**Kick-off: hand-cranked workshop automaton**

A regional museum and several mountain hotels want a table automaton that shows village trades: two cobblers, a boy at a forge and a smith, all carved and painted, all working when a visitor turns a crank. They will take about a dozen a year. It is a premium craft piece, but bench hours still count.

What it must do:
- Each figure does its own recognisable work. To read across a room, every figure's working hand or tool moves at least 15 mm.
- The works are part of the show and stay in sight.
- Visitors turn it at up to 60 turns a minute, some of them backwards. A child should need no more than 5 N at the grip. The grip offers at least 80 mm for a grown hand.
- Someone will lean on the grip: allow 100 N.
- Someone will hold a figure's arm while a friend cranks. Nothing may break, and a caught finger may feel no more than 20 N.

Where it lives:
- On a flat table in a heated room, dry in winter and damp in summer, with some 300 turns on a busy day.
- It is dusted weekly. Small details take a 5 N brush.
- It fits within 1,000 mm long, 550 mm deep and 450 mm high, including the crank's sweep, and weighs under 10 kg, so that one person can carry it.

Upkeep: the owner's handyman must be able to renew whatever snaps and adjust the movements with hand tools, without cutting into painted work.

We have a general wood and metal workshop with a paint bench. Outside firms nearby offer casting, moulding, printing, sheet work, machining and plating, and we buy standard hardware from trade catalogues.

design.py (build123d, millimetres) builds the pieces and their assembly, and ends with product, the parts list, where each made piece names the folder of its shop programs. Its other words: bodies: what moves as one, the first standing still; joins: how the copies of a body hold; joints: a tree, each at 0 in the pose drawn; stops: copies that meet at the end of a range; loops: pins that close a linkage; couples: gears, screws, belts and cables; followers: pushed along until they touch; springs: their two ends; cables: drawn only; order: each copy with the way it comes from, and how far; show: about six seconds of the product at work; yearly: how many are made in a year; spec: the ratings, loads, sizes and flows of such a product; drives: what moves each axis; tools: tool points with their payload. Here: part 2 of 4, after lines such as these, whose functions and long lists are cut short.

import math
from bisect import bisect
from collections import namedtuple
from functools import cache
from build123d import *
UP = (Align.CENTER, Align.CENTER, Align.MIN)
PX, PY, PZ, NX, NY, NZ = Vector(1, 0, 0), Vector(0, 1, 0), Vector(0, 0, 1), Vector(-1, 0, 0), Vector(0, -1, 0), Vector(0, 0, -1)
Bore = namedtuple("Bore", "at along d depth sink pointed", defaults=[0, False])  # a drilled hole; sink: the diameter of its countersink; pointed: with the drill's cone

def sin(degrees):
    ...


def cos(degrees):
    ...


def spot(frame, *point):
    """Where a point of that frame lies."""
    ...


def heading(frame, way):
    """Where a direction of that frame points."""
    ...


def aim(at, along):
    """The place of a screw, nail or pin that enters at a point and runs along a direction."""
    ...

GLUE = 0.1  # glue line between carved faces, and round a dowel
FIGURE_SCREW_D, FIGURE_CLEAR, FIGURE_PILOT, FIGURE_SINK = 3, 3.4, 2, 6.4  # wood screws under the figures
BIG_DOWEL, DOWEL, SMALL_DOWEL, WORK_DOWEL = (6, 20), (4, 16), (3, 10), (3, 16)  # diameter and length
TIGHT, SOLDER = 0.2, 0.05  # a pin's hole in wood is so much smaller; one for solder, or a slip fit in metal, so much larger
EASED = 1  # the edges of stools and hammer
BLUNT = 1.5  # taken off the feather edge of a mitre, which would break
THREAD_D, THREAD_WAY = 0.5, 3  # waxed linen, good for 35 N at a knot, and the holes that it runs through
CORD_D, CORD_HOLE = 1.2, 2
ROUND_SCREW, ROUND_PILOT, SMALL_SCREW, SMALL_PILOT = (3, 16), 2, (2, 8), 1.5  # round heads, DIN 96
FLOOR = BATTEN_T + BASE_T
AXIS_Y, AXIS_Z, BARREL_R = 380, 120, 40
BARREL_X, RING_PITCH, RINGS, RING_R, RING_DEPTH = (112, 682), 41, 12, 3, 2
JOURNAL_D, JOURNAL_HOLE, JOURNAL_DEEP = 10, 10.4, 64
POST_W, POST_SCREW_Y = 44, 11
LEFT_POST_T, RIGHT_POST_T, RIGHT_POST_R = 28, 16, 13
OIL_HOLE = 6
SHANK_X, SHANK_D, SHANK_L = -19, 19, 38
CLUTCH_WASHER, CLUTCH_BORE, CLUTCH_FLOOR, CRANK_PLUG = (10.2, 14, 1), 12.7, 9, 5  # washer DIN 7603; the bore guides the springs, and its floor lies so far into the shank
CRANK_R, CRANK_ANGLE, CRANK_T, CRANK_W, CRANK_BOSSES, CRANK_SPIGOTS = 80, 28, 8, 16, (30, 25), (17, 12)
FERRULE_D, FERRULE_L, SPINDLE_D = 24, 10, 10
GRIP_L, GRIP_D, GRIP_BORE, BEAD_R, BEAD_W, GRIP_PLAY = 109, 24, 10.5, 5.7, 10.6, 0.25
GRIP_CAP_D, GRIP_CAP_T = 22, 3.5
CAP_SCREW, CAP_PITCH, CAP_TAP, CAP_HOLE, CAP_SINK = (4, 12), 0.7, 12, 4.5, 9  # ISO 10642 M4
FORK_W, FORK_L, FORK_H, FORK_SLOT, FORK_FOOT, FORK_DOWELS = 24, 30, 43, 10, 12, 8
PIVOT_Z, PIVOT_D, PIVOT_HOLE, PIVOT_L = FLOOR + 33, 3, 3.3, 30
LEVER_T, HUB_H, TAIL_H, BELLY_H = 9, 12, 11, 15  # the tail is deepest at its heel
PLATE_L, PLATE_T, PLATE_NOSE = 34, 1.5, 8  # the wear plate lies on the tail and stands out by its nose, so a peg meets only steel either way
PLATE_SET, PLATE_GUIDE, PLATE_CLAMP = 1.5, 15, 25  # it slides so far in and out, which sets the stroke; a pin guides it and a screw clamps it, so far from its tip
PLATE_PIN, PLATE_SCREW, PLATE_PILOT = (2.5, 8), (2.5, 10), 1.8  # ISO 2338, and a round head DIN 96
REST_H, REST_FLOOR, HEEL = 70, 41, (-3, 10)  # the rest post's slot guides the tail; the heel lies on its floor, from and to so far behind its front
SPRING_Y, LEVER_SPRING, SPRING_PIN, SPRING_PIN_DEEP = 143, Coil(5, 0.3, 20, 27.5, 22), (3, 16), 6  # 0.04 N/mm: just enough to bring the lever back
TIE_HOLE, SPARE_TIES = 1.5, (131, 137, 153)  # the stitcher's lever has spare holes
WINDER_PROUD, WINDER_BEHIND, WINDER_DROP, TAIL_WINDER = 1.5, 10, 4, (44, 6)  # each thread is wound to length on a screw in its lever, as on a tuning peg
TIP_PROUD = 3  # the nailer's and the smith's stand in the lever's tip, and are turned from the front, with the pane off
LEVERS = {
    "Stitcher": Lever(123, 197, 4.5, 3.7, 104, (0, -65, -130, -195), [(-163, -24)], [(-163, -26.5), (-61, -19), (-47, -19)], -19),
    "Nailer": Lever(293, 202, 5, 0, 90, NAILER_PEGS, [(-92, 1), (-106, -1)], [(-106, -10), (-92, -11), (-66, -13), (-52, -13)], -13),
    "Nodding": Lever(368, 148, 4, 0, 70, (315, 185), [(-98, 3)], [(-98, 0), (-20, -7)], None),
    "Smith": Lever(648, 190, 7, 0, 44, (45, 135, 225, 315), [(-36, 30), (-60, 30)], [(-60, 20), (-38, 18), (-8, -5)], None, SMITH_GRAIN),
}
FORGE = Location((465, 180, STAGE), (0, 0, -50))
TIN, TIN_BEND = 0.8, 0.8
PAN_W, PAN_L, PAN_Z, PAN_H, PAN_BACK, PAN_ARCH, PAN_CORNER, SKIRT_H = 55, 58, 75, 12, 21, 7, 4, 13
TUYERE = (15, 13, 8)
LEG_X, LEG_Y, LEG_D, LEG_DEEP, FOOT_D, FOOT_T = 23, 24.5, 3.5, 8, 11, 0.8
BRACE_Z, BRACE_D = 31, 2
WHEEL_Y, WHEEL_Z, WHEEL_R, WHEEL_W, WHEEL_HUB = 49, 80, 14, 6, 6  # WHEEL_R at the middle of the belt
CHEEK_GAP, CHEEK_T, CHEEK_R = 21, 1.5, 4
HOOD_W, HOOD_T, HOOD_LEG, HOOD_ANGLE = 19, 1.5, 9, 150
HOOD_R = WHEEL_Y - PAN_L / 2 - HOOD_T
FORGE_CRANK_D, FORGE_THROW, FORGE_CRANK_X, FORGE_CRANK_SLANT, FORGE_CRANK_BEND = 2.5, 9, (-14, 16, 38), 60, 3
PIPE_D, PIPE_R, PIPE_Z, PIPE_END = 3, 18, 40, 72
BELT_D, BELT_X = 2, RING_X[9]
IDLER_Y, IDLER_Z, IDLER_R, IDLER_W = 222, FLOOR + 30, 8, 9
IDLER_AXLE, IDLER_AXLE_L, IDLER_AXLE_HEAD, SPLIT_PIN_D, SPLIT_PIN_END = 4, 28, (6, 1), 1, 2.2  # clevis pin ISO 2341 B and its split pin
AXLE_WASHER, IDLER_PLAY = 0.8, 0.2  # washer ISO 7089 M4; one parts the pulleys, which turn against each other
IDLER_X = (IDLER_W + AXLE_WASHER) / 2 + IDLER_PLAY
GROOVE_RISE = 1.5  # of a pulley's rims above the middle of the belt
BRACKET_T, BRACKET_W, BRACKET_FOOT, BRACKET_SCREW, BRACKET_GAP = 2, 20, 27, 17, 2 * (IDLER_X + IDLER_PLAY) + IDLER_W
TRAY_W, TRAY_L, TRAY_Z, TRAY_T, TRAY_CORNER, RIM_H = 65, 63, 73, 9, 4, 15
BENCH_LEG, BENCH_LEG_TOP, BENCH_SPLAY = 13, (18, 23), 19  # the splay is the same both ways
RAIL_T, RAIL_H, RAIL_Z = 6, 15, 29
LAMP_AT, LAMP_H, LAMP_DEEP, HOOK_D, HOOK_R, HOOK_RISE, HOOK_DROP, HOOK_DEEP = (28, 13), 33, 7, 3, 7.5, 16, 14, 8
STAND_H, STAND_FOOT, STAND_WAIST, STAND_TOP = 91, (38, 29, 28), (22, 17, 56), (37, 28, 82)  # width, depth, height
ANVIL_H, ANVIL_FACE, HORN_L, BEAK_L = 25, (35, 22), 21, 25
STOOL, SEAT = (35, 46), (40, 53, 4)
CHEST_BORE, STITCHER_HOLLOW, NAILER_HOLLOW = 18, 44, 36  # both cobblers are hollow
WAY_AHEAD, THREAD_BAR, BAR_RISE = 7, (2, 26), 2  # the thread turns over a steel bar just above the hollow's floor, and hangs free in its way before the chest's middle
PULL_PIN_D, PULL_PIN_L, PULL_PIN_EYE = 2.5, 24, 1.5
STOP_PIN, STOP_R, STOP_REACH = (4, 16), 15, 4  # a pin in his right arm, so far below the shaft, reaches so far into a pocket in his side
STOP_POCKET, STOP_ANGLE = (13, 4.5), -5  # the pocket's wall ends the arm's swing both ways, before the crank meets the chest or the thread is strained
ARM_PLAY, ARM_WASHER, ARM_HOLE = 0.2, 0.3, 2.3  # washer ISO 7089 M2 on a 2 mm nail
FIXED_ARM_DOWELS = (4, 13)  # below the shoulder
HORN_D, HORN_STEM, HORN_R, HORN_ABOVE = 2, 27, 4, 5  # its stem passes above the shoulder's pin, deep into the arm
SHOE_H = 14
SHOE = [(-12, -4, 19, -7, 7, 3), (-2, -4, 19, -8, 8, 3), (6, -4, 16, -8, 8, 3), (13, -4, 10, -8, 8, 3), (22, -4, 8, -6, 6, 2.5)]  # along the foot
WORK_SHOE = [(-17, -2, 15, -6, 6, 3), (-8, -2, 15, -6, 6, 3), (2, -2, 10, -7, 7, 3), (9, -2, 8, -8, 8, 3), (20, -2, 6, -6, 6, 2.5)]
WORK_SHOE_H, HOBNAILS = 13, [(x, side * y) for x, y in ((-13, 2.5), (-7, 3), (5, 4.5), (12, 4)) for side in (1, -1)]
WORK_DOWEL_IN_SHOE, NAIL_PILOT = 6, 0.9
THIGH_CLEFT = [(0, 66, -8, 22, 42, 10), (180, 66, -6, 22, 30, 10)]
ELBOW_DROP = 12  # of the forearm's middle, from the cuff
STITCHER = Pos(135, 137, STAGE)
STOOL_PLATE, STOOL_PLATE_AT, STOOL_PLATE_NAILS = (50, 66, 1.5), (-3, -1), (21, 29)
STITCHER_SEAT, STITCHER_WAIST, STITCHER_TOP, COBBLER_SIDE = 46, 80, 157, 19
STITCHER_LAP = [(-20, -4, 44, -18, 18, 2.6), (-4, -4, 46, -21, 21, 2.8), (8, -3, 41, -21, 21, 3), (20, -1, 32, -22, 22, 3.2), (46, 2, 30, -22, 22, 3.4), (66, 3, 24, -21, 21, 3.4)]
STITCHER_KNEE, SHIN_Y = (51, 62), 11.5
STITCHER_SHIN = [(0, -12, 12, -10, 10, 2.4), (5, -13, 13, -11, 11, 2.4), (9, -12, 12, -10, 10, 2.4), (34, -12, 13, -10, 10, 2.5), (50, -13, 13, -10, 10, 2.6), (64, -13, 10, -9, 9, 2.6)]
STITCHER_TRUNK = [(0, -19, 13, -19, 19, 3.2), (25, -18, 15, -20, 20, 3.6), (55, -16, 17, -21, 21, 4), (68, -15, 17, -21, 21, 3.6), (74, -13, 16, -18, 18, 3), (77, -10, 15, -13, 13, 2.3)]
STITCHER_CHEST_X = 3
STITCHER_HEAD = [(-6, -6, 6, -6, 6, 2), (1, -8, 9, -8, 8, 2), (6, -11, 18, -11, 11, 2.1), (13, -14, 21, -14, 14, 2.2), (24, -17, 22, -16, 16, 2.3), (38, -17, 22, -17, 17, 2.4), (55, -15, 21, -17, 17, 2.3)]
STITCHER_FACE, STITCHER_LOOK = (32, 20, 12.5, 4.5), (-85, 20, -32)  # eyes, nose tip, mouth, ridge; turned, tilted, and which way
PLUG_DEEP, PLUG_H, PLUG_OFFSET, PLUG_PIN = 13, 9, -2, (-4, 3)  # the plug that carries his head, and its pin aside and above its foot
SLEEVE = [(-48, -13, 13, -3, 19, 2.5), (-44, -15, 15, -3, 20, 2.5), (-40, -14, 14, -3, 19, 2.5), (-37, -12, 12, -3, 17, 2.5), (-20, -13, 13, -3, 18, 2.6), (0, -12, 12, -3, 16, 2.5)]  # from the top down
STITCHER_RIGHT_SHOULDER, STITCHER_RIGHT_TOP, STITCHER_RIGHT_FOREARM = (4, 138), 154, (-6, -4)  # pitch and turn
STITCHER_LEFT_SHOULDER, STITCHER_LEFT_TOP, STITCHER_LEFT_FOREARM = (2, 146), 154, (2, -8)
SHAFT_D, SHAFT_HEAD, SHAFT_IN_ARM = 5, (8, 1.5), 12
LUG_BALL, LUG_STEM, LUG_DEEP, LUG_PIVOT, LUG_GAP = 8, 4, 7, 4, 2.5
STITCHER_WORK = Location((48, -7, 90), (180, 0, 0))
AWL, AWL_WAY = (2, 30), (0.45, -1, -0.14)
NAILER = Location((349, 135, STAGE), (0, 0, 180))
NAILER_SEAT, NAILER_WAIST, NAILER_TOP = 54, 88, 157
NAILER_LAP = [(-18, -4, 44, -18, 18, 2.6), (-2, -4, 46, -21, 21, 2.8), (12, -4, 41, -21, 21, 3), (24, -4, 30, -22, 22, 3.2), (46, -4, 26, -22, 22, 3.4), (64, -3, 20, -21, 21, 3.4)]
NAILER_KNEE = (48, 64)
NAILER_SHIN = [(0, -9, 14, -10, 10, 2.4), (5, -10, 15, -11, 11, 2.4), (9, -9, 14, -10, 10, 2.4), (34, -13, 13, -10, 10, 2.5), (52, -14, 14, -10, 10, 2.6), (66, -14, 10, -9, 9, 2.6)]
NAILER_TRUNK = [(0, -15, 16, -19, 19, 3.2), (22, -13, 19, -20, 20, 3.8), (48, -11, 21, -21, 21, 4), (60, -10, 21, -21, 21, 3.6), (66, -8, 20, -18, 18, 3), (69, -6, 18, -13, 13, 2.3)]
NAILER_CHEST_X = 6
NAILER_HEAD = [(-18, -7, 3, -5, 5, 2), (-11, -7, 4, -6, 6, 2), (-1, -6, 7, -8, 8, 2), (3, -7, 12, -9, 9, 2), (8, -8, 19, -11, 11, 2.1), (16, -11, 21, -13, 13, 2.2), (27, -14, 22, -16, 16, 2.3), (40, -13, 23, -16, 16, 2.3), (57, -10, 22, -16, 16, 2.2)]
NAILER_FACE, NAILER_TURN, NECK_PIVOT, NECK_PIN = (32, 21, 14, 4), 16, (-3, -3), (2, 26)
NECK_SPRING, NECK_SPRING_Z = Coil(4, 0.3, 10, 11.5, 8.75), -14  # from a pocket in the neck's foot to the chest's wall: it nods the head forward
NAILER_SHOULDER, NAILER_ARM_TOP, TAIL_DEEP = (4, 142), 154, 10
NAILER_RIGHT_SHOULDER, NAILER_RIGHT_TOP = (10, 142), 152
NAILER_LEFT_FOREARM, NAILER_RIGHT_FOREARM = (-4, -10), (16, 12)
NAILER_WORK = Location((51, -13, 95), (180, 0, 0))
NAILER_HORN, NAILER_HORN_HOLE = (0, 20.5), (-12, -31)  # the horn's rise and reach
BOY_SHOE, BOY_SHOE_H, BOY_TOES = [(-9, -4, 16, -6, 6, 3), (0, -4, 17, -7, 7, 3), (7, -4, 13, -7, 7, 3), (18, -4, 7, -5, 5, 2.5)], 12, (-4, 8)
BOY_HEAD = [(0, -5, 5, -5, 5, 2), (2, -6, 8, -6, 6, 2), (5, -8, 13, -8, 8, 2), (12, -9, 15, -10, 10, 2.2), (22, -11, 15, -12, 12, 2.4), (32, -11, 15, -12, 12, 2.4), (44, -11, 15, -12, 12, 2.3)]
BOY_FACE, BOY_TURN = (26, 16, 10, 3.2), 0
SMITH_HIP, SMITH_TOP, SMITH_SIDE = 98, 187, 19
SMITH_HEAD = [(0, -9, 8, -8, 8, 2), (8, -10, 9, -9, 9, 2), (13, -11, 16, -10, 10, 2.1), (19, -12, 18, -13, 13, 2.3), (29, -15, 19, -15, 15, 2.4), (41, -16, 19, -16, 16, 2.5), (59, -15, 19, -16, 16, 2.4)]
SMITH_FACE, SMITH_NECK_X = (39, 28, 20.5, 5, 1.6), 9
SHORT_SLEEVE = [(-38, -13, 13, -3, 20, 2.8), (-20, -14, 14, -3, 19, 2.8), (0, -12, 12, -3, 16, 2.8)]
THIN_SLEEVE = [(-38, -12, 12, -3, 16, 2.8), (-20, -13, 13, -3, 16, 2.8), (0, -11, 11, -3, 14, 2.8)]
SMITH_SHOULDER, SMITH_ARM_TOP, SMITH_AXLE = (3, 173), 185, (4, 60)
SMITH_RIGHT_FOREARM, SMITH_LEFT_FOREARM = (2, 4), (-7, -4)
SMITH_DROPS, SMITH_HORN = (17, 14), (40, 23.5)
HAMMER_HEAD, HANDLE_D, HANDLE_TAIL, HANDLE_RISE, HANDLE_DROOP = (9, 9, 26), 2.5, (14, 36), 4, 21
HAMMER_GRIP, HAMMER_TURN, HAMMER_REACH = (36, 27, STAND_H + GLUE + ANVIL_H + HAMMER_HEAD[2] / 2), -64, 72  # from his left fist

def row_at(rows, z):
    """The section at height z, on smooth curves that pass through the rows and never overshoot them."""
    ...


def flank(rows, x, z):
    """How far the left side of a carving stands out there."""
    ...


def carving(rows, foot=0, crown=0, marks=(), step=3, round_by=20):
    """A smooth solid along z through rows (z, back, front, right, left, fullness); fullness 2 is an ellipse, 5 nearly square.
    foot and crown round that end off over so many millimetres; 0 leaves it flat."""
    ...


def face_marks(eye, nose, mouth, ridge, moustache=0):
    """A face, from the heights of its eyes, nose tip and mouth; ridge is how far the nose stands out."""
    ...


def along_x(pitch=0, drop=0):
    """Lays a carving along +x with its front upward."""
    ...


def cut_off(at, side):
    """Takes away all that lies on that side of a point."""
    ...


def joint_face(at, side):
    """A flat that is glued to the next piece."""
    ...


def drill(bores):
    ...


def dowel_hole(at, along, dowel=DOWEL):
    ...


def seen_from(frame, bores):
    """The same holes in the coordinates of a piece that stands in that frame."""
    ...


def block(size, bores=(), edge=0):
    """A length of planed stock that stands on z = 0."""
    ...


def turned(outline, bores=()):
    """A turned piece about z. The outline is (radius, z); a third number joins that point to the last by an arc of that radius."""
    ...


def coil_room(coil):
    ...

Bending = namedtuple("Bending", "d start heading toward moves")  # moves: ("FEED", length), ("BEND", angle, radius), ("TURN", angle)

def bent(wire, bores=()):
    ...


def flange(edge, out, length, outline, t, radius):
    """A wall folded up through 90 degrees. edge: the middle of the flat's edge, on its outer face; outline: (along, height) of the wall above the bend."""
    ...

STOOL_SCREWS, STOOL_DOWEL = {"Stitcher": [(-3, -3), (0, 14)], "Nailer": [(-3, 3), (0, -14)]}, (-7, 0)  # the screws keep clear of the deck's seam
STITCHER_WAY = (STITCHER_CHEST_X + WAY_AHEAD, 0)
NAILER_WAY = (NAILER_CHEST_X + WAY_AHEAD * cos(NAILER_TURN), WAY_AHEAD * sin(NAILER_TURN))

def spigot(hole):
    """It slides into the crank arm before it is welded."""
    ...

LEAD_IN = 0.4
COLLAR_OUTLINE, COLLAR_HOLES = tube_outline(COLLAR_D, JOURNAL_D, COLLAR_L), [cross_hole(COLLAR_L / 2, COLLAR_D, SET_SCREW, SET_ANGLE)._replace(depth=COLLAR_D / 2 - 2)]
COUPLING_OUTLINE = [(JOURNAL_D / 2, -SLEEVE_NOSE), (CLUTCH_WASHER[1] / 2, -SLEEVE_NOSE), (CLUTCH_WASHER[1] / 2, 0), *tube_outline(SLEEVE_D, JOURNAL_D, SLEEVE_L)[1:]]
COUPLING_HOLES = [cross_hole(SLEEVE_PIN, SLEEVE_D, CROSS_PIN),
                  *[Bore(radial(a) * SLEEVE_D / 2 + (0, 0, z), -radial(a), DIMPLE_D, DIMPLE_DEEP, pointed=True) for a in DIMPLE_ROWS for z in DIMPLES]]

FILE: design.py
SHANK_OUTLINE = [(CLUTCH_BORE / 2, -CRANK_T), *spigot(CRANK_SPIGOTS[0]), (SHANK_D / 2, 0), (SHANK_D / 2, SHANK_L - 1), (SHANK_D / 2 - 1, SHANK_L),
                 (JOURNAL_D / 2 + LEAD_IN, SHANK_L), (JOURNAL_D / 2, SHANK_L - LEAD_IN), (JOURNAL_D / 2, CLUTCH_FLOOR), (CLUTCH_BORE / 2, CLUTCH_FLOOR)]
SPINDLE_END = FERRULE_L + GRIP_L + 2 * GRIP_PLAY
SPINDLE_OUTLINE = [(0, -CRANK_T), *spigot(CRANK_SPIGOTS[1]), (FERRULE_D / 2, 0), (FERRULE_D / 2, FERRULE_L), (SPINDLE_D / 2, FERRULE_L), (SPINDLE_D / 2, SPINDLE_END - 0.5),
                   (SPINDLE_D / 2 - 0.5, SPINDLE_END), (CAP_SCREW[0] / 2, SPINDLE_END), (CAP_SCREW[0] / 2, SPINDLE_END - CAP_TAP), (0, SPINDLE_END - CAP_TAP)]
GRIP_OUTLINE = [(GRIP_BORE / 2, 0), (GRIP_D / 2, 0), (GRIP_D / 2, BEAD_W, -BEAD_R), (GRIP_D / 2, GRIP_L - BEAD_W), (GRIP_D / 2, GRIP_L, -BEAD_R), (GRIP_BORE / 2, GRIP_L)]
GRIP_CAP_OUTLINE = [(CAP_HOLE / 2, 0), (GRIP_CAP_D / 2, 0), (GRIP_CAP_D / 2, GRIP_CAP_T - 1), (GRIP_CAP_D / 2 - 1, GRIP_CAP_T), (CAP_SINK / 2, GRIP_CAP_T),
                    (CAP_HOLE / 2, GRIP_CAP_T - (CAP_SINK - CAP_HOLE) / 2)]


def make_collar():
    return turned(COLLAR_OUTLINE, COLLAR_HOLES)


def make_coupling_sleeve():
    return turned(COUPLING_OUTLINE, COUPLING_HOLES)


def make_crank_shank():
    return turned(SHANK_OUTLINE)


def make_grip_spindle():
    return turned(SPINDLE_OUTLINE)


def make_grip():
    return turned(GRIP_OUTLINE)


def make_grip_cap():
    return turned(GRIP_CAP_OUTLINE)


def crank_outline():
    with BuildSketch() as outline:
        Rectangle(CRANK_R, CRANK_W, align=(Align.MIN, Align.CENTER))
        for x, d in zip((0, CRANK_R), CRANK_BOSSES):
            with Locations((x, 0)):
                Circle(d / 2)
        fillet([v for v in outline.vertices() if abs(abs(v.Y) - CRANK_W / 2) < 0.01], 20)
    return outline.sketch


CRANK_HOLES = [Bore((x, 0, CRANK_T), NZ, d, CRANK_T) for x, d in zip((0, CRANK_R), CRANK_SPIGOTS)]


def make_crank_arm():
    with BuildPart() as arm:
        extrude(crank_outline(), CRANK_T)
        drill(CRANK_HOLES)
    return arm.part


def post_outline(radius):
    with BuildSketch(Plane.YZ) as outline:
        with BuildLine():
            Polyline((-radius, AXIS_Z - FLOOR), (-POST_W / 2, 0), (POST_W / 2, 0), (radius, AXIS_Z - FLOOR))
            ThreePointArc((radius, AXIS_Z - FLOOR), (0, AXIS_Z - FLOOR + radius), (-radius, AXIS_Z - FLOOR))
        make_face()
    return outline.sketch


def post_holes(t, radius):
    return [Bore((t / 2, 0, AXIS_Z - FLOOR), NX, JOURNAL_HOLE, t), Bore((0, 0, AXIS_Z - FLOOR + radius), NZ, OIL_HOLE if t == LEFT_POST_T else 3, radius - 3),
            *[Bore((0, side * POST_SCREW_Y, 0), PZ, 2.5, 32) for side in (-1, 1)]]


POSTS = (LEFT_POST_T, POST_W / 2), (RIGHT_POST_T, RIGHT_POST_R)


def make_bearing_post(k):
    with BuildPart() as post:
        extrude(post_outline(POSTS[k][1]), POSTS[k][0] / 2, both=True)
        drill(post_holes(*POSTS[k]))
    return post.part


# ================================================================ levers

REST_HOLES = [Bore((0, side * FORK_DOWELS, 0), PZ, BIG_DOWEL[0] + GLUE, 8.5) for side in (-1, 1)]
FORK_HOLES = [Bore((-FORK_W / 2, 0, PIVOT_Z - FLOOR), PX, PIVOT_D - TIGHT, FORK_W), *REST_HOLES]


def slotted_block(high, floor, bores):
    with BuildPart() as part:
        Box(FORK_W, FORK_L, high, align=UP)
        with Locations((0, 0, floor)):
            Box(FORK_SLOT, FORK_L, high, align=UP, mode=Mode.SUBTRACT)
        drill(bores)
    return part.part


def make_lever_fork():
    return slotted_block(FORK_H, FORK_FOOT, FORK_HOLES)


def make_rest_post():
    return slotted_block(REST_H, REST_FLOOR, REST_HOLES)


def on_tail(lever, along, above):
    """(y, z) of a point so far along the tail and above the wear plate's face."""
    return along * cos(lever.slope) - above * sin(lever.slope), along * sin(lever.slope) + above * cos(lever.slope)


def lever_outline(name):
    lever = LEVERS[name]
    heel = [spot(Rot(lever.lift, 0, 0), 0, lever.rest_y - lever.y - FORK_L / 2 + y, FLOOR + REST_FLOOR - PIVOT_Z) for y in HEEL]
    with BuildSketch(Plane.YZ) as outline:
        Polygon((0, HUB_H / 2), *lever.top, *lever.bottom, (4, -HUB_H / 2), *[(at.Y, at.Z) for at in heel], on_tail(lever, lever.tail - PLATE_NOSE, -TAIL_H),
                on_tail(lever, lever.tail - PLATE_NOSE, 0), on_tail(lever, lever.tail - PLATE_L - 2 * PLATE_SET, 0), align=None)
    return lever.grain.inverse() * outline.sketch


Winder = namedtuple("Winder", "lever place screw pilot proud")  # place: where the screw enters the lever


def side_winder(name, y, z):
    return Winder(name, aim((LEVER_T / 2, y, z), NX), SMALL_SCREW, SMALL_PILOT, WINDER_PROUD)


def front_winder(name):
    lever = LEVERS[name]
    return side_winder(name, WINDER_BEHIND - lever.tie, lever.top_at(lever.tie - WINDER_BEHIND) - WINDER_DROP)


def tip_winder(name):
    (y, top), (_, bottom) = LEVERS[name].top[-1], LEVERS[name].bottom[0]
    return Winder(name, aim((0, y, (top + bottom) / 2), PY), ROUND_SCREW, ROUND_PILOT + 0.2, TIP_PROUD)


WINDERS = {
    "stitcher right arm": front_winder("Stitcher"),
    "stitcher left arm": side_winder("Stitcher", *on_tail(LEVERS["Stitcher"], LEVERS["Stitcher"].tail - TAIL_WINDER[0], -TAIL_WINDER[1])),
    "nailer head": front_winder("Nodding"),
    "nailer arm": tip_winder("Nailer"),
    "smith arms": tip_winder("Smith"),
}


def lever_holes(name):
    lever = LEVERS[name]
    plate, down = lever.plate, heading(lever.plate, NZ)
    holes = [Bore((LEVER_T / 2, 0, 0), NX, PIVOT_HOLE, LEVER_T),
             Bore(spot(plate, 0, -PLATE_CLAMP, 0), down, PLATE_PILOT, PLATE_SCREW[1] - PLATE_T + 1), Bore(spot(plate, 0, -PLATE_GUIDE, 0), down, PLATE_PIN[0] - TIGHT, PLATE_PIN[1] - PLATE_T),
             *[Bore(place.position, heading(place, NZ), pilot, screw[1] - proud + 0.5, pointed=True) for of, place, screw, pilot, proud in WINDERS.values() if of == name]]
    holes += [Bore((0, -y, lever.top_at(y) + 1), NZ, CORD_HOLE if name == "Smith" else TIE_HOLE, 14) for y in (lever.tie, *SPARE_TIES * (name == "Stitcher"))]
    if lever.seat:
        holes.append(Bore((0, SPRING_Y - lever.y, lever.seat), PZ, SPRING_PIN[0] - TIGHT, SPRING_PIN_DEEP))
    return seen_from(lever.grain, holes)


def make_lever(name):
    with BuildPart() as lever:
        extrude(lever_outline(name), LEVER_T / 2, both=True)
        drill(lever_holes(name))
    return lever.part


PLATE_SLOT = PLATE_SCREW[0] + 0.2


def wear_plate_outline():
    with BuildSketch() as outline:
        Rectangle(LEVER_T, PLATE_L, align=(Align.CENTER, Align.MAX))
    return outline.sketch


def make_wear_plate():
    with BuildPart() as plate:
        extrude(wear_plate_outline(), PLATE_T)
        with BuildSketch():
            with Locations((0, -PLATE_GUIDE), (0, -PLATE_CLAMP)):
                SlotCenterToCenter(2 * PLATE_SET, PLATE_SLOT, rotation=90)
        extrude(amount=PLATE_T, mode=Mode.SUBTRACT)
    return plate.part


def make_lever_spring():
    return coil_room(LEVER_SPRING)


# ================================================================ belt drive and forge


def pulley_groove(radius, z):
    """A groove with a round floor, whose belt lies at that radius."""
    rim, fit = radius + GROOVE_RISE, 0.7 * BELT_D
    return [(rim, z - 2.2), (radius + fit - BELT_D / 2 - fit / 2, z - fit * sin(60)), (radius + fit - BELT_D / 2 - fit / 2, z + fit * sin(60), fit), (rim, z + 2.2)]


IDLER_BORE, WHEEL_BORE = IDLER_AXLE + 0.1, FORGE_CRANK_D + SOLDER
IDLER_OUTLINE = [(IDLER_BORE / 2, -IDLER_W / 2), (IDLER_R + GROOVE_RISE, -IDLER_W / 2), *pulley_groove(IDLER_R, 0), (IDLER_R + GROOVE_RISE, IDLER_W / 2), (IDLER_BORE / 2, IDLER_W / 2)]
HUB_END = CHEEK_GAP / 2 - 0.25
WHEEL_OUTLINE = [(WHEEL_BORE / 2, -HUB_END), (WHEEL_HUB / 2, -HUB_END), (WHEEL_HUB / 2, -WHEEL_W / 2), (WHEEL_R + GROOVE_RISE, -WHEEL_W / 2), *pulley_groove(WHEEL_R, 0),
                 (WHEEL_R + GROOVE_RISE, WHEEL_W / 2), (WHEEL_HUB / 2, WHEEL_W / 2), (WHEEL_HUB / 2, HUB_END), (WHEEL_BORE / 2 + LEAD_IN, HUB_END), (WHEEL_BORE / 2, HUB_END - LEAD_IN)]
WHEEL_PIN, WHEEL_PIN_X = 1, -7
WHEEL_HOLES = [Bore((0, WHEEL_HUB / 2, WHEEL_PIN_X), NY, WHEEL_PIN + SOLDER, WHEEL_HUB)]


def make_guide_pulley():
    return turned(IDLER_OUTLINE)


def make_forge_wheel():
    return turned(WHEEL_OUTLINE, WHEEL_HOLES)


BRACKET_UPRIGHT = [(BRACKET_W / 2, IDLER_Z - FLOOR), (0, IDLER_Z - FLOOR + BRACKET_W / 2, -BRACKET_W / 2), (-BRACKET_W / 2, IDLER_Z - FLOOR, -BRACKET_W / 2)]
BRACKET_WALL = (PX * 2 * BRACKET_T, NX, BRACKET_W, BRACKET_UPRIGHT)
BRACKET_HOLES = [Bore((BRACKET_SCREW, 0, BRACKET_T), NZ, 3.4, BRACKET_T), Bore((0, 0, IDLER_Z - FLOOR), PX, IDLER_AXLE + 0.2, BRACKET_T)]


def bracket_foot():
    with BuildSketch() as foot:
        with Locations((2 * BRACKET_T, 0)):
            Rectangle(BRACKET_FOOT - 2 * BRACKET_T, BRACKET_W, align=(Align.MIN, Align.CENTER))
        fillet(foot.vertices().group_by(Axis.X)[-1], 8)
    return foot.sketch


def make_pulley_bracket():
    with BuildPart() as bracket:
        extrude(bracket_foot(), BRACKET_T)
        add(flange(*BRACKET_WALL, BRACKET_T, BRACKET_T))
        drill(BRACKET_HOLES)
    return bracket.part


def belt_strands():
    """The four wraps of the belt, each as three points of its arc: from the barrel under one pulley, over the wheel, and back under the other."""
    barrel, radius = Vector(BELT_X, AXIS_Y, AXIS_Z), BARREL_R - RING_DEPTH + BELT_D / 2
    slope, distance = math.degrees(math.atan2(AXIS_Z - IDLER_Z, AXIS_Y - IDLER_Y)), math.hypot(AXIS_Z - IDLER_Z, AXIS_Y - IDLER_Y)
    upper, lower = slope + math.degrees(math.asin((radius + IDLER_R) / distance)), slope - math.degrees(math.asin((radius - IDLER_R) / distance))
    wheel, back = spot(FORGE, 0, WHEEL_Y, WHEEL_Z), heading(FORGE, PY)

    def wrap(centre, r, *angles, ahead=PY):
        return [centre + ahead * r * cos(a) + PZ * r * sin(a) for a in angles]

    left, right = (Vector(BELT_X + side * IDLER_X, IDLER_Y, IDLER_Z) for side in (-1, 1))
    return [wrap(barrel, radius, lower - 90, 0, upper + 90), wrap(left, IDLER_R, upper - 90, -110, -180),
            wrap(wheel, WHEEL_R, 180, 90, 0, ahead=back), wrap(right, IDLER_R, -180, -120, lower - 90)]


def make_belt():
    wraps = [Edge.make_three_point_arc(*points) for points in belt_strands()]
    runs = [Edge.make_bezier(a @ 1, a @ 1 + (a % 1) * 20, b @ 0 - (b % 0) * 20, b @ 0) for a, b in zip(wraps, wraps[1:] + wraps[:1])]
    with BuildPart() as belt:
        for path in sum(zip(wraps, runs), ()):
            with BuildSketch(Plane(origin=path @ 0, z_dir=path % 0)):
                Circle(BELT_D / 2)
            sweep(path=path)
    return belt.part


BEND_OUT = TIN + TIN_BEND
TRAY_FLAT = (PAN_W - 2 * BEND_OUT, PAN_L - 2 * BEND_OUT)
PIPE_X = -(CHEEK_GAP / 2 + CHEEK_T + PIPE_D / 2 + 0.05)
PIPE_Y = WHEEL_Y - 10 - 2 * PIPE_R
SKIRT_HOLES = [*[Bore((a * LEG_X, b * LEG_Y, TIN), NZ, LEG_D + 0.1, TIN) for a in (-1, 1) for b in (-1, 1)], Bore((PIPE_X, -PIPE_Y, TIN), NZ, PIPE_D + 0.1, TIN)]


def tray_walls(height, back=None):
    """(middle of the edge, outward, length, outline) of a folded tray's four walls."""
    walls = []
    for out, reach, length in ((PX, *TRAY_FLAT), (NX, *TRAY_FLAT), (NY, *TRAY_FLAT[::-1]), (PY, *TRAY_FLAT[::-1])):
        top = [(length / 2, height), (-length / 2, height)]
        if back and out == PY:
            arch = round(length**2 / 8 / PAN_ARCH + PAN_ARCH / 2)
            blend, middle = math.degrees(math.asin((length / 2 - PAN_CORNER) / (arch - PAN_CORNER))), back + PAN_ARCH - arch
            low, (x, high) = middle + (arch - PAN_CORNER) * cos(blend), (arch * sin(blend), middle + arch * cos(blend))
            top = [(length / 2, low), (x, high, -PAN_CORNER), (-x, high, -arch), (-length / 2, low, -PAN_CORNER)]
        walls.append((out * reach / 2, out, length, top))
    return walls


def tray(walls, bores=()):
    with BuildPart() as part:
        Box(*TRAY_FLAT, TIN, align=UP)
        for wall in walls:
            add(flange(*wall, TIN, TIN_BEND))
        drill(bores)
    return part.part


def make_forge_pan():
    return tray(tray_walls(PAN_H, PAN_BACK))


def make_forge_skirt():
    return tray(tray_walls(SKIRT_H), SKIRT_HOLES)


CHEEK_WEB = 10  # high; it lies on the skirt
CHEEK_WEB_Z = PAN_Z - SKIRT_H + CHEEK_WEB / 2 + 1
CHEEK_REACH, CHEEK_RISE = WHEEL_Y - PAN_L / 2, WHEEL_Z - CHEEK_WEB_Z
CHEEK_HOLES = [Bore((side * (CHEEK_GAP / 2 + CHEEK_T), -CHEEK_RISE, CHEEK_REACH), NX * side, FORGE_CRANK_D + 0.3, CHEEK_T) for side in (1, -1)]


def cheek_walls():
    half, walls = CHEEK_WEB / 2, []
    for side in (1, -1):
        top = [(half, 7), (half, CHEEK_REACH - 10), (CHEEK_R - CHEEK_RISE + 2, CHEEK_REACH + CHEEK_R), (-CHEEK_RISE - CHEEK_R, CHEEK_REACH + CHEEK_R),
               (-CHEEK_RISE - CHEEK_R, CHEEK_REACH - CHEEK_R), (-half, 7)]
        top = top if side == 1 else [(-a, h) for a, h in top[::-1]]
        walls.append((PX * side * (CHEEK_GAP / 2 - CHEEK_T), PX * side, CHEEK_WEB, top))
    return walls


def make_wheel_bracket():
    with BuildPart() as bracket:
        Box(CHEEK_GAP - 2 * CHEEK_T, CHEEK_WEB, CHEEK_T, align=UP)
        for wall in cheek_walls():
            add(flange(*wall, CHEEK_T, CHEEK_T))
        drill(CHEEK_HOLES)
    return bracket.part


def make_wheel_hood():
    with BuildPart() as hood:
        with BuildSketch(Plane.YZ):
            with Locations((0, HOOD_R + HOOD_T)):
                Circle(HOOD_R + HOOD_T)
                Circle(HOOD_R, mode=Mode.SUBTRACT)
            far = 3 * HOOD_R
            Polygon((0, HOOD_R + HOOD_T), *[(far * sin(a), HOOD_R + HOOD_T - far * cos(a)) for a in (0, HOOD_ANGLE / 2, HOOD_ANGLE)], align=None, mode=Mode.INTERSECT)
            Rectangle(HOOD_LEG, HOOD_T, align=(Align.MAX, Align.MIN))
        extrude(amount=HOOD_W / 2, both=True)
    return hood.part


def make_tuyere():
    return block(TUYERE)


FORGE_LEG_L = PAN_Z + LEG_DEEP - GLUE


def make_forge_leg():
    with BuildPart() as leg:
        Cylinder(LEG_D / 2, FORGE_LEG_L, align=UP)
    return leg.part


BRACE_R = (LEG_D + BRACE_D) / 2 + 0.1
BRACE_CORNER = ("BEND", 90, BRACE_R)
BRACE = Bending(BRACE_D, (0.25, LEG_Y + BRACE_R, 0), PX, NY, [("FEED", LEG_X - 0.25), BRACE_CORNER, ("FEED", 2 * LEG_Y), BRACE_CORNER, ("FEED", 2 * LEG_X), BRACE_CORNER,
                                                            ("FEED", 2 * LEG_Y), BRACE_CORNER, ("FEED", LEG_X - 0.25)])
BLAST_PIPE = Bending(PIPE_D, (0, PIPE_Y, PAN_Z - GLUE), NZ, PY, [("FEED", PAN_Z - GLUE - PIPE_Z - PIPE_R), ("BEND", 180, PIPE_R), ("FEED", PIPE_END - PIPE_Z - PIPE_R)])
CRANK_SLANT_L = (FORGE_THROW - 2 * FORGE_CRANK_BEND * (1 - cos(FORGE_CRANK_SLANT))) / sin(FORGE_CRANK_SLANT)
CRANK_PIN_X = FORGE_CRANK_X[1] + 2 * FORGE_CRANK_BEND * sin(FORGE_CRANK_SLANT) + CRANK_SLANT_L * cos(FORGE_CRANK_SLANT)
FORGE_CRANK = Bending(FORGE_CRANK_D, (FORGE_CRANK_X[0], 0, 0), PX, NZ, [
    ("FEED", FORGE_CRANK_X[1] - FORGE_CRANK_X[0]), ("BEND", FORGE_CRANK_SLANT, FORGE_CRANK_BEND), ("FEED", CRANK_SLANT_L), ("TURN", 180),
    ("BEND", FORGE_CRANK_SLANT, FORGE_CRANK_BEND), ("FEED", FORGE_CRANK_X[2] - CRANK_PIN_X)])


FORGE_CRANK_HOLES = [Bore((WHEEL_PIN_X, FORGE_CRANK_D / 2, 0), NY, WHEEL_PIN + SOLDER, FORGE_CRANK_D)]


def make_forge_brace():
    return bent(BRACE)


def make_blast_pipe():
    """Solid wire: the forge is a model, and no air passes."""
    return bent(BLAST_PIPE)


def make_forge_crank():
    return bent(FORGE_CRANK, FORGE_CRANK_HOLES)


# ================================================================ bench and anvil

SPLAY = BENCH_SPLAY / TRAY_Z
LEG_LEAN = math.degrees(math.atan(SPLAY * math.sqrt(2)))
BENCH_LEG_L = TRAY_Z / cos(LEG_LEAN)
BENCH_LEG_SECTION = [(x * cos(LEG_LEAN) * BENCH_LEG / math.sqrt(2), y * BENCH_LEG / math.sqrt(2)) for x, y in ((1, 0), (0, 1), (-1, 0), (0, -1))]
BENCH_CORNERS = [(1, 1, 45), (-1, 1, 135), (-1, -1, 225), (1, -1, 315)]

RAIL_AT = [top + SPLAY * (TRAY_Z - RAIL_Z) for top in BENCH_LEG_TOP]  # the legs' middles at the height of the rails
RAIL_MITRE = math.degrees(math.atan(SPLAY))


def make_bench_leg():
    """Its level section is square, so that the rails meet it with plain mitres."""
    with BuildPart() as leg:
        with BuildSketch(Plane.XY.offset(-BENCH_LEG)):
            Polygon(*BENCH_LEG_SECTION, align=None)
        extrude(amount=BENCH_LEG_L + 2 * BENCH_LEG)
        cut_off((0, 0, 0), (-sin(LEG_LEAN), 0, -cos(LEG_LEAN)))
        cut_off((0, 0, BENCH_LEG_L), (sin(LEG_LEAN), 0, cos(LEG_LEAN)))
    return leg.part


def rail_length(k):
    return 2 * RAIL_AT[k] - BENCH_LEG - GLUE


def make_bench_rail(k):
    with BuildPart() as rail:
        with BuildSketch():
            Trapezoid(rail_length(k) + SPLAY * RAIL_H, RAIL_H, 90 - RAIL_MITRE)
        extrude(amount=RAIL_T / 2, both=True)
    return rail.part


LAMP_FOOT = 5
TRAY_HOLES = [Bore((*LAMP_AT, TRAY_T), NZ, LAMP_FOOT + GLUE, LAMP_DEEP + 0.5)]


def bench_top_outline():
    with BuildSketch() as outline:
        RectangleRounded(TRAY_W - GLUE, TRAY_L - GLUE, TRAY_CORNER)
    return outline.sketch


def make_bench_top():
    with BuildPart() as top:
        extrude(bench_top_outline(), TRAY_T)
        drill(TRAY_HOLES)
    return top.part


RIM_LEG = TRAY_L / 2 + TIN - 0.1
RIM_TACKS = [(side * (TRAY_W / 2 + TIN), (TRAY_T - RIM_H) / 2, RIM_LEG - 7) for side in (1, -1)] + [(side * 20, (TRAY_T - RIM_H) / 2, 0) for side in (1, -1)]
RIM_HOLES = [Bore(at, way, 1.4, TIN) for at, way in zip(RIM_TACKS, (NX, PX, PZ, PZ))]


def rim_walls():
    return [(way * (TRAY_W / 2 - TRAY_CORNER), way, RIM_H, [(RIM_H / 2, RIM_LEG), (-RIM_H / 2, RIM_LEG)]) for way in (PX, NX)]


def make_bench_rim():
    """One half of the tin rim."""
    with BuildPart() as rim:
        Box(TRAY_W - 2 * TRAY_CORNER, RIM_H, TIN, align=UP)
        for wall in rim_walls():
            add(flange(*wall, TIN, TRAY_CORNER))
        drill(RIM_HOLES)
    return rim.part


LAMP_OUTLINE = [(0, -LAMP_DEEP), (LAMP_FOOT / 2, -LAMP_DEEP), (LAMP_FOOT / 2, 0), (3, 0), (3, 7), (2.4, 9), (3.6, 14), (3.6, 16), (2.6, 20), (2.4, LAMP_H),
                (HOOK_D / 2 + 0.05, LAMP_H), (HOOK_D / 2 + 0.05, LAMP_H - HOOK_DEEP), (0, LAMP_H - HOOK_DEEP)]
LAMP_TAP = (1.5, 12, 15)  # diameter, length and height of its tap
LAMP_HOLES = [Bore((3.6, 0, LAMP_TAP[2]), NX, LAMP_TAP[0] + SOLDER, 4)]
LAMP_HOOK = Bending(HOOK_D, (0, 0, -HOOK_DEEP), PZ, PX, [("FEED", HOOK_DEEP + HOOK_RISE), ("BEND", 188, HOOK_R), ("FEED", HOOK_DROP)])


def make_lamp_post():
    """Solid: the lamp is a model, and its tap is only a pin."""
    return turned(LAMP_OUTLINE, LAMP_HOLES)


def make_lamp_hook():
    return bent(LAMP_HOOK)


STAND_HOLES = [*[Bore((x, 0, 0), PZ, FIGURE_PILOT, 18) for x in (-9, 9)], *[dowel_hole((x, 0, STAND_H), NZ) for x in (-9, 9)]]
ANVIL_HOLES = [dowel_hole((x, 0, 0), PZ) for x in (-9, 9)]


def make_anvil_stand():
    with BuildPart() as stand:
        for k, (plane, mode) in enumerate(((Plane.XZ, Mode.ADD), (Plane.YZ, Mode.INTERSECT))):
            foot, waist, top = ((size[k] / 2, size[2]) for size in (STAND_FOOT, STAND_WAIST, STAND_TOP))
            with BuildSketch(plane):
                with BuildLine():
                    Polyline((0, 0), (foot[0], 0), foot)
                    Spline(foot, (waist[0] + 1.5, foot[1] + 13), waist, (waist[0] + 2, top[1] - 13), top, tangents=[(0, 1), (0, 1)])
                    Polyline(top, (top[0], STAND_H), (0, STAND_H))
                    mirror(about=Plane.YZ)
                make_face()
            extrude(amount=STAND_FOOT[0], both=True, mode=mode)
        fillet([e for e in stand.edges() if e.bounding_box().size.Z > 1], 1.5)
        drill(STAND_HOLES)
    return stand.part


def make_anvil():
    with BuildPart() as anvil:
        for z, size in ((0, STAND_TOP[:2]), (ANVIL_H, ANVIL_FACE)):
            with BuildSketch(Plane.XY.offset(z)):
                Rectangle(*size)
        loft()
        for x, width, high in ((2 - ANVIL_FACE[0] / 2, 16, 18), (-ANVIL_FACE[0] / 2 - BEAK_L, 5, 4)):  # the square beak, level with the face
            with BuildSketch(Plane.YZ.offset(x)):
                with Locations((0, ANVIL_H - high / 2)):
                    Rectangle(width, high)
        loft()
        for x, radius in ((ANVIL_FACE[0] / 2 - 2, 7.5), (ANVIL_FACE[0] / 2 + HORN_L, 3)):  # the round horn
            with BuildSketch(Plane.YZ.offset(x)):
                with Locations((0, ANVIL_H - 1 - radius)):
                    Circle(radius)
        loft()
        fillet([e for e in anvil.edges() if e.bounding_box().size.X < 1 < e.bounding_box().size.Z < ANVIL_H - 1 and abs(e.center().X) < ANVIL_FACE[0] / 2 + 2], 2)
        drill(ANVIL_HOLES)
    return anvil.part


# ================================================================ figures: pine, jointed so that the grain runs along each limb

KNEE_WAY = Vector(1, 0, -1).normalized()  # square to the mitre, from thigh to shin
WAIST_DOWELS = [(-5, side * 9) for side in (-1, 1)]
ANKLE_X = -13  # of a shoe in work
Cobbler = namedtuple("Cobbler", "frame seat waist top lap knee shin trunk way work")
COBBLERS = {"Stitcher": Cobbler(STITCHER, STITCHER_SEAT, STITCHER_WAIST, STITCHER_TOP, STITCHER_LAP, STITCHER_KNEE, STITCHER_SHIN, STITCHER_TRUNK, STITCHER_WAY, STITCHER_WORK),
            "Nailer": Cobbler(NAILER, NAILER_SEAT, NAILER_WAIST, NAILER_TOP, NAILER_LAP, NAILER_KNEE, NAILER_SHIN, NAILER_TRUNK, NAILER_WAY, NAILER_WORK)}
STOOL_FEET = {"Stitcher": STOOL_PLATE[2], "Nailer": 0}


def stool_size(who):
    return *STOOL, COBBLERS[who].seat - SEAT[2] - STOOL_FEET[who]


def stool_holes(who):
    high = stool_size(who)[2]
    return [*[Bore((*at, 0), PZ, FIGURE_PILOT, 27) for at in STOOL_SCREWS[who]], Bore((*STOOL_DOWEL, high), NZ, BIG_DOWEL[0] + GLUE, 8.5), Bore((*COBBLERS[who].way, high), NZ, THREAD_WAY + 2, high)]


def make_stool(who):
    return block(stool_size(who), stool_holes(who), EASED)


SEAT_HOLES = [Bore((*STOOL_DOWEL, SEAT[2]), NZ, BIG_DOWEL[0] + GLUE, SEAT[2]), Bore((11, 1, SEAT[2]), NZ, 10, SEAT[2])]


def make_stool_seat():
    return block(SEAT, SEAT_HOLES)


STOOL_PLATE_TACKS = [(STOOL_PLATE_AT[0] + a * STOOL_PLATE_NAILS[0], STOOL_PLATE_AT[1] + b * STOOL_PLATE_NAILS[1]) for a in (-1, 1) for b in (-1, 1)]
STOOL_PLATE_HOLES = [Bore((*at, STOOL_PLATE[2]), NZ, d, STOOL_PLATE[2]) for at, d in (*[(at, 1.5) for at in STOOL_PLATE_TACKS], *[(at, FIGURE_CLEAR) for at in STOOL_SCREWS["Stitcher"]], (STITCHER_WAY, 12))]


def stool_plate_outline():
    with BuildSketch() as outline:
        with Locations(STOOL_PLATE_AT):
            RectangleRounded(*STOOL_PLATE[:2], 1)
    return outline.sketch


def make_stool_plate():
    with BuildPart() as plate:
        extrude(stool_plate_outline(), STOOL_PLATE[2])
        drill(STOOL_PLATE_HOLES)
    return plate.part


def lap_holes(who):
    man = COBBLERS[who]
    high, ankle = man.waist - man.seat, spot(man.work, ANKLE_X, 0, WORK_SHOE_H) - (0, 0, man.seat)
    return [Bore((*STOOL_DOWEL, 0), PZ, BIG_DOWEL[0] + GLUE, 8.5), Bore((*man.way, 0), PZ, THREAD_WAY, high), *[dowel_hole((*at, high), NZ) for at in WAIST_DOWELS],
            *[dowel_hole((man.knee[0], side * SHIN_Y, man.knee[1] - man.seat), -KNEE_WAY) for side in (-1, 1)],
            Bore(ankle + (0, 0, 2), NZ, WORK_DOWEL[0] + GLUE, WORK_DOWEL[1] - WORK_DOWEL_IN_SHOE + 2.5)]


def make_lap(who):
    man = COBBLERS[who]
    with BuildPart() as lap:
        add(along_x() * carving(man.lap, foot=9, marks=THIGH_CLEFT, round_by=40))
        joint_face((0, 0, 0), NZ)
        joint_face((0, 0, man.waist - man.seat), PZ)
        joint_face((man.knee[0], 0, man.knee[1] - man.seat), KNEE_WAY)
        cut_off(lap.part.bounding_box().max - PX * BLUNT, PX)
        drill(lap_holes(who))
    return lap.part


def shin_holes(who):
    return [Bore((0, 0, 0), PZ, FIGURE_PILOT, 13), dowel_hole((0, 0, COBBLERS[who].knee[1] - SHOE_H), KNEE_WAY)]


def make_shin(who):
    with BuildPart() as shin:
        add(carving(COBBLERS[who].shin, step=1.5))
        joint_face((0, 0, 0), NZ)
        joint_face((0, 0, COBBLERS[who].knee[1] - SHOE_H), -KNEE_WAY)
        cut_off(shin.part.bounding_box().max - PZ * BLUNT, PZ)
        drill(shin_holes(who))
    return shin.part


def shoe(rows, high, bores):
    with BuildPart() as part:
        add(along_x() * carving(rows, foot=6, crown=8))
        joint_face((0, 0, 0), NZ)
        joint_face((0, 0, high), PZ)
        drill(bores)
    return part.part


SHOE_HOLES = [Bore((0, 0, 0), PZ, FIGURE_CLEAR, SHOE_H, FIGURE_SINK)]
BOY_SHOE_HOLES = [Bore((0, 0, 0), PZ, FIGURE_CLEAR, BOY_SHOE_H)]
WORK_SHOE_HOLES = [Bore((ANKLE_X, 0, WORK_SHOE_H), NZ, WORK_DOWEL[0] + GLUE, WORK_DOWEL_IN_SHOE + 0.5), *[Bore((*at, 0), PZ, NAIL_PILOT, 4) for at in HOBNAILS]]


def make_shoe():
    return shoe(SHOE, SHOE_H, SHOE_HOLES)


def make_boy_shoe():
    return shoe(BOY_SHOE, BOY_SHOE_H, BOY_SHOE_HOLES)


def make_work_shoe():
    return shoe(WORK_SHOE, WORK_SHOE_H, WORK_SHOE_HOLES)


def upright(rows, bores, side=None, marks=(), step=3):
    """A carving with a glued flat at each end, and a flat at each side for the arms."""
    with BuildPart() as part:
        add(carving(rows, marks=marks, step=step, round_by=40 if marks else 20))
        joint_face((0, 0, rows[0][0]), NZ)
        joint_face((0, 0, rows[-1][0]), PZ)
        for way in (PY, NY) if side else ():
            joint_face(way * side, way)
        drill(bores)
    return part.part


NECK = Location((NAILER_CHEST_X, 0, NAILER_TOP), (0, 0, NAILER_TURN))  # the nailer's head, in his frame
NECK_AXIS = NECK * Pos(NECK_PIVOT[0], 0, NECK_PIVOT[1])
NECK_PLUG = Location((STITCHER_CHEST_X, 0, STITCHER_TOP - PLUG_DEEP), (0, 0, STITCHER_LOOK[2]))
PLUG_PIN_AT = NECK_PLUG.position + (0, *PLUG_PIN)  # it is pushed out to lift the head and change the thread
SHAFT_SEAT = COBBLER_SIDE - SHAFT_HEAD[1] - 0.5  # under the head of the stitcher's shaft


CHESTS = {"Stitcher": (Pos(STITCHER_CHEST_X, 0, STITCHER_TOP), STITCHER_HOLLOW), "Nailer": (NECK, NAILER_HOLLOW)}


def thread_bar(who):
    """In the figure's frame: the bar's middle, with its y along the bar."""
    chest, hollow = CHESTS[who]
    return chest * Pos(WAY_AHEAD - (THREAD_BAR[0] + THREAD_D) / 2, 0, BAR_RISE - hollow)


def across_chest(place, d):
    """The hole for a pin along the y of that place, drilled from both sides."""
    return [Bore(spot(place, way * -(COBBLER_SIDE + 3)), heading(place, way), d - TIGHT, COBBLER_SIDE) for way in (PY, NY)]


def trunk_holes(who):
    """In the trunk's coordinates, worked out in the figure's frame."""
    man, (chest, hollow) = COBBLERS[who], CHESTS[who]
    holes = [Bore(chest.position, NZ, CHEST_BORE, hollow, pointed=True), Bore((*man.way, man.waist), PZ, THREAD_WAY, man.top - hollow - man.waist + 0.5),
             *across_chest(thread_bar(who), THREAD_BAR[0]), *[dowel_hole((*at, man.waist), PZ) for at in WAIST_DOWELS]]
    if who == "Stitcher":
        (x, z), (lug_x, lug_z) = STITCHER_RIGHT_SHOULDER, STITCHER_LEFT_SHOULDER
        holes += [Bore((x, COBBLER_SIDE, z), NY, SHAFT_D + 0.3, 2 * COBBLER_SIDE), Bore((x, COBBLER_SIDE, z), NY, SHAFT_HEAD[0] + 0.5, COBBLER_SIDE - SHAFT_SEAT + ARM_PLAY, pointed=True),
                  Bore((x + STOP_R * sin(STOP_ANGLE), -COBBLER_SIDE, z - STOP_R * cos(STOP_ANGLE)), PY, *STOP_POCKET, pointed=True),
                  Bore((lug_x, COBBLER_SIDE, lug_z), NY, LUG_STEM + GLUE, LUG_DEEP + 0.5), *across_chest(Location(PLUG_PIN_AT, (0, 0, 90)), NECK_PIN[0])]
    else:
        holes += [*across_chest(NECK_AXIS, NECK_PIN[0]), *[dowel_hole((NAILER_SHOULDER[0], COBBLER_SIDE, NAILER_SHOULDER[1] - drop), NY) for drop in FIXED_ARM_DOWELS]]
    return seen_from(Pos(0, 0, man.waist), holes)


def make_trunk(who):
    return upright(COBBLERS[who].trunk, trunk_holes(who), COBBLER_SIDE, step=1.2)


def head(rows, face, crown):
    return carving(rows, crown=crown, marks=face_marks(*face), step=1, round_by=64)


PLUG_FACE = Location((0, 0, PLUG_H), (0, STITCHER_LOOK[1], 0)) * Pos(PLUG_OFFSET, 0, 0)
PLUG_HOLES = [dowel_hole(PLUG_FACE.position, heading(PLUG_FACE, NZ)), *seen_from(NECK_PLUG, [Bore(PLUG_PIN_AT - PX * CHEST_BORE / 2, PX, NECK_PIN[0] + GLUE, CHEST_BORE)])]
NECK_HOLES = [dowel_hole((0, 0, 0), PZ)]
NAILER_HEAD_HOLES = [Bore((NECK_PIVOT[0], CHEST_BORE / 2, NECK_PIVOT[1]), NY, ARM_HOLE, CHEST_BORE), Bore((NECK_PIVOT[0], 0, NAILER_HEAD[0][0]), PZ, PULL_PIN_D + GLUE, TAIL_DEEP),
                     Bore((NECK_SPRING.fitted, 0, NECK_SPRING_Z), NX, NECK_SPRING.d + 0.4, NECK_SPRING.fitted)]


def make_stitcher_head():
    with BuildPart() as part:
        add(head(STITCHER_HEAD, STITCHER_FACE, 16))
        drill([dowel_hole((0, 0, STITCHER_HEAD[0][0]), PZ)])
    return part.part


def make_neck_plug():
    with BuildPart() as plug:
        Cylinder(CHEST_BORE / 2 - GLUE, 2 * PLUG_H, align=UP)
        cut_off(PLUG_FACE.position, heading(PLUG_FACE, PZ))
        drill(PLUG_HOLES)
    return plug.part


def make_nailer_head():
    with BuildPart() as part:
        add(head(NAILER_HEAD, NAILER_FACE, 18))
        drill(NAILER_HEAD_HOLES)
    return part.part


def make_neck_spring():
    return coil_room(NECK_SPRING)


def make_boy_head():
    with BuildPart() as part:
        add(head(BOY_HEAD, BOY_FACE, 11))
        drill(NECK_HOLES)
    return part.part


def make_smith_head():
    with BuildPart() as part:
        add(head(SMITH_HEAD, SMITH_FACE, 14))
        drill(NECK_HOLES)
    return part.part


class Arm(namedtuple("Arm", "side rows shoulder top gap bend drop")):
    """side: 1 left, -1 right. shoulder: (x, z) of its pin. gap: of its inner face from the figure's middle. bend: the forearm's pitch and turn."""

    @property
    def place(self):
        return Pos(self.shoulder[0], self.side * self.gap, self.shoulder[1])

    @property
    def rise(self):
        return self.top - self.shoulder[1]

    @property
    def cuff(self):
        return Vector(0, self.side * math.ceil(self.rows[0][4] / 2), self.rows[0][0] + self.rise)

    @property
    def elbow(self):
        return self.place * Location(self.cuff, (0, 0, self.bend[1]))

    @property
    def nail_seat(self):
        return Vector(0, self.side * math.ceil(row_at(self.rows, -self.rise)[4]), 0)

    def on_skin(self, x, z):
        """The place of a nail in its outer side."""
        return aim((x, self.side * flank(self.rows, x, z - self.rise), z), NY * self.side)

    def fist(self, reach):
        """In the forearm's coordinates."""
        return spot(along_x(self.bend[0], self.drop), 0, 0, reach)


SWING_GAP = ARM_WASHER + ARM_PLAY
ARMS = {
    "Stitcher right": Arm(-1, SLEEVE, STITCHER_RIGHT_SHOULDER, STITCHER_RIGHT_TOP, COBBLER_SIDE + 1 + ARM_PLAY, STITCHER_RIGHT_FOREARM, ELBOW_DROP),
    "Stitcher left": Arm(1, SLEEVE, STITCHER_LEFT_SHOULDER, STITCHER_LEFT_TOP, COBBLER_SIDE + LUG_GAP, STITCHER_LEFT_FOREARM, ELBOW_DROP),
    "Nailer right": Arm(-1, SLEEVE, NAILER_RIGHT_SHOULDER, NAILER_RIGHT_TOP, COBBLER_SIDE + SWING_GAP, NAILER_RIGHT_FOREARM, ELBOW_DROP),
    "Nailer left": Arm(1, SLEEVE, NAILER_SHOULDER, NAILER_ARM_TOP, COBBLER_SIDE, NAILER_LEFT_FOREARM, ELBOW_DROP),
    "Smith right": Arm(-1, THIN_SLEEVE, SMITH_SHOULDER, SMITH_ARM_TOP, SMITH_SIDE + AXLE_WASHER + ARM_PLAY, SMITH_RIGHT_FOREARM, SMITH_DROPS[0]),
    "Smith left": Arm(1, SHORT_SLEEVE, SMITH_SHOULDER, SMITH_ARM_TOP, SMITH_SIDE + AXLE_WASHER + ARM_PLAY, SMITH_LEFT_FOREARM, SMITH_DROPS[1]),
}
HORNS = {"Nailer right": NAILER_HORN, "Smith right": SMITH_HORN}
HORN_Y = -7
ARM_PIN, SHAFT_PIN = (2, 20), (2, 16)
STOP_DEEP = STOP_PIN[1] - STOP_REACH - ARMS["Stitcher right"].gap + COBBLER_SIDE  # in the arm


def horn_place(name):
    """In the upper arm's coordinates: the horn's z runs out along its stem, from where the eye begins."""
    rise, reach = HORNS[name]
    out, below = Vector(-cos(rise), 0, sin(rise)), Vector(-sin(rise), 0, -cos(rise))
    return Location(Plane(origin=out * reach - below * HORN_ABOVE + (0, HORN_Y, 0), x_dir=below, z_dir=out))


def upper_arm_holes(name):
    arm = ARMS[name]
    holes, out = [dowel_hole(arm.cuff, PZ)], PY * arm.side
    if name == "Stitcher right":
        return holes + [Bore((0, 0, 0), out, SHAFT_D + GLUE, SHAFT_IN_ARM + 0.5), Bore((-13, -SHAFT_IN_ARM / 2, 0), PX, SHAFT_PIN[0] - TIGHT, 13.5 + SHAFT_PIN[1] / 2),
                        Bore((0, 0, -STOP_R), out, STOP_PIN[0] - TIGHT, STOP_DEEP)]
    if name == "Stitcher left":
        return holes + [Bore((0, 0, 0), out, LUG_BALL + 0.5, LUG_PIVOT + LUG_BALL / 2 + 0.5), Bore((-14, LUG_PIVOT, 0), PX, ARM_PIN[0] - TIGHT, 14.5 + ARM_PIN[1] / 2)]
    if name == "Nailer left":
        holes += [dowel_hole((0, 0, -drop), out) for drop in FIXED_ARM_DOWELS]
    elif name == "Nailer right":
        holes.append(Bore((0, 0, 0), out, ARM_HOLE, arm.nail_seat.length))
    else:
        holes.append(Bore((0, 0, 0), out, SMITH_AXLE[0] - TIGHT, SMITH_AXLE[1] / 2 - arm.gap + 0.5))
    if name in HORNS:
        holes.append(Bore(spot(horn_place(name), 0, 0, -6), heading(horn_place(name), NZ), HORN_D + GLUE, HORN_STEM - 5.5))
    return holes


def make_upper_arm(name):
    arm = ARMS[name]
    rows = [(z + arm.rise, x0, x1, *sorted((arm.side * y0, arm.side * y1)), n) for z, x0, x1, y0, y1, n in arm.rows]
    with BuildPart() as part:
        add(carving(rows, crown=11, step=1.5))
        joint_face((0, 0, 0), NY * arm.side)
        joint_face(arm.cuff, NZ)
        drill(upper_arm_holes(name))
    return part.part


HAMMER_EYE = Location(HAMMER_GRIP, (0, 0, HAMMER_TURN)) * Pos(HAMMER_REACH, 0, 0)  # in the smith's frame
HAMMER = HAMMER_EYE * Rot(0, -HANDLE_RISE, 0) * Pos(-HAMMER_REACH, 0, 0)  # its x runs along the handle
AWL_PLACE = aim(ARMS["Stitcher left"].fist(52) - Vector(AWL_WAY).normalized() * 4, AWL_WAY)
WEIGHT_PLACE = aim(ARMS["Stitcher right"].fist(51) - PY * 3.5, PY)  # from the floor of its hole
ELBOW_TIE = Vector(-5, 0, -ELBOW_DROP - 2)
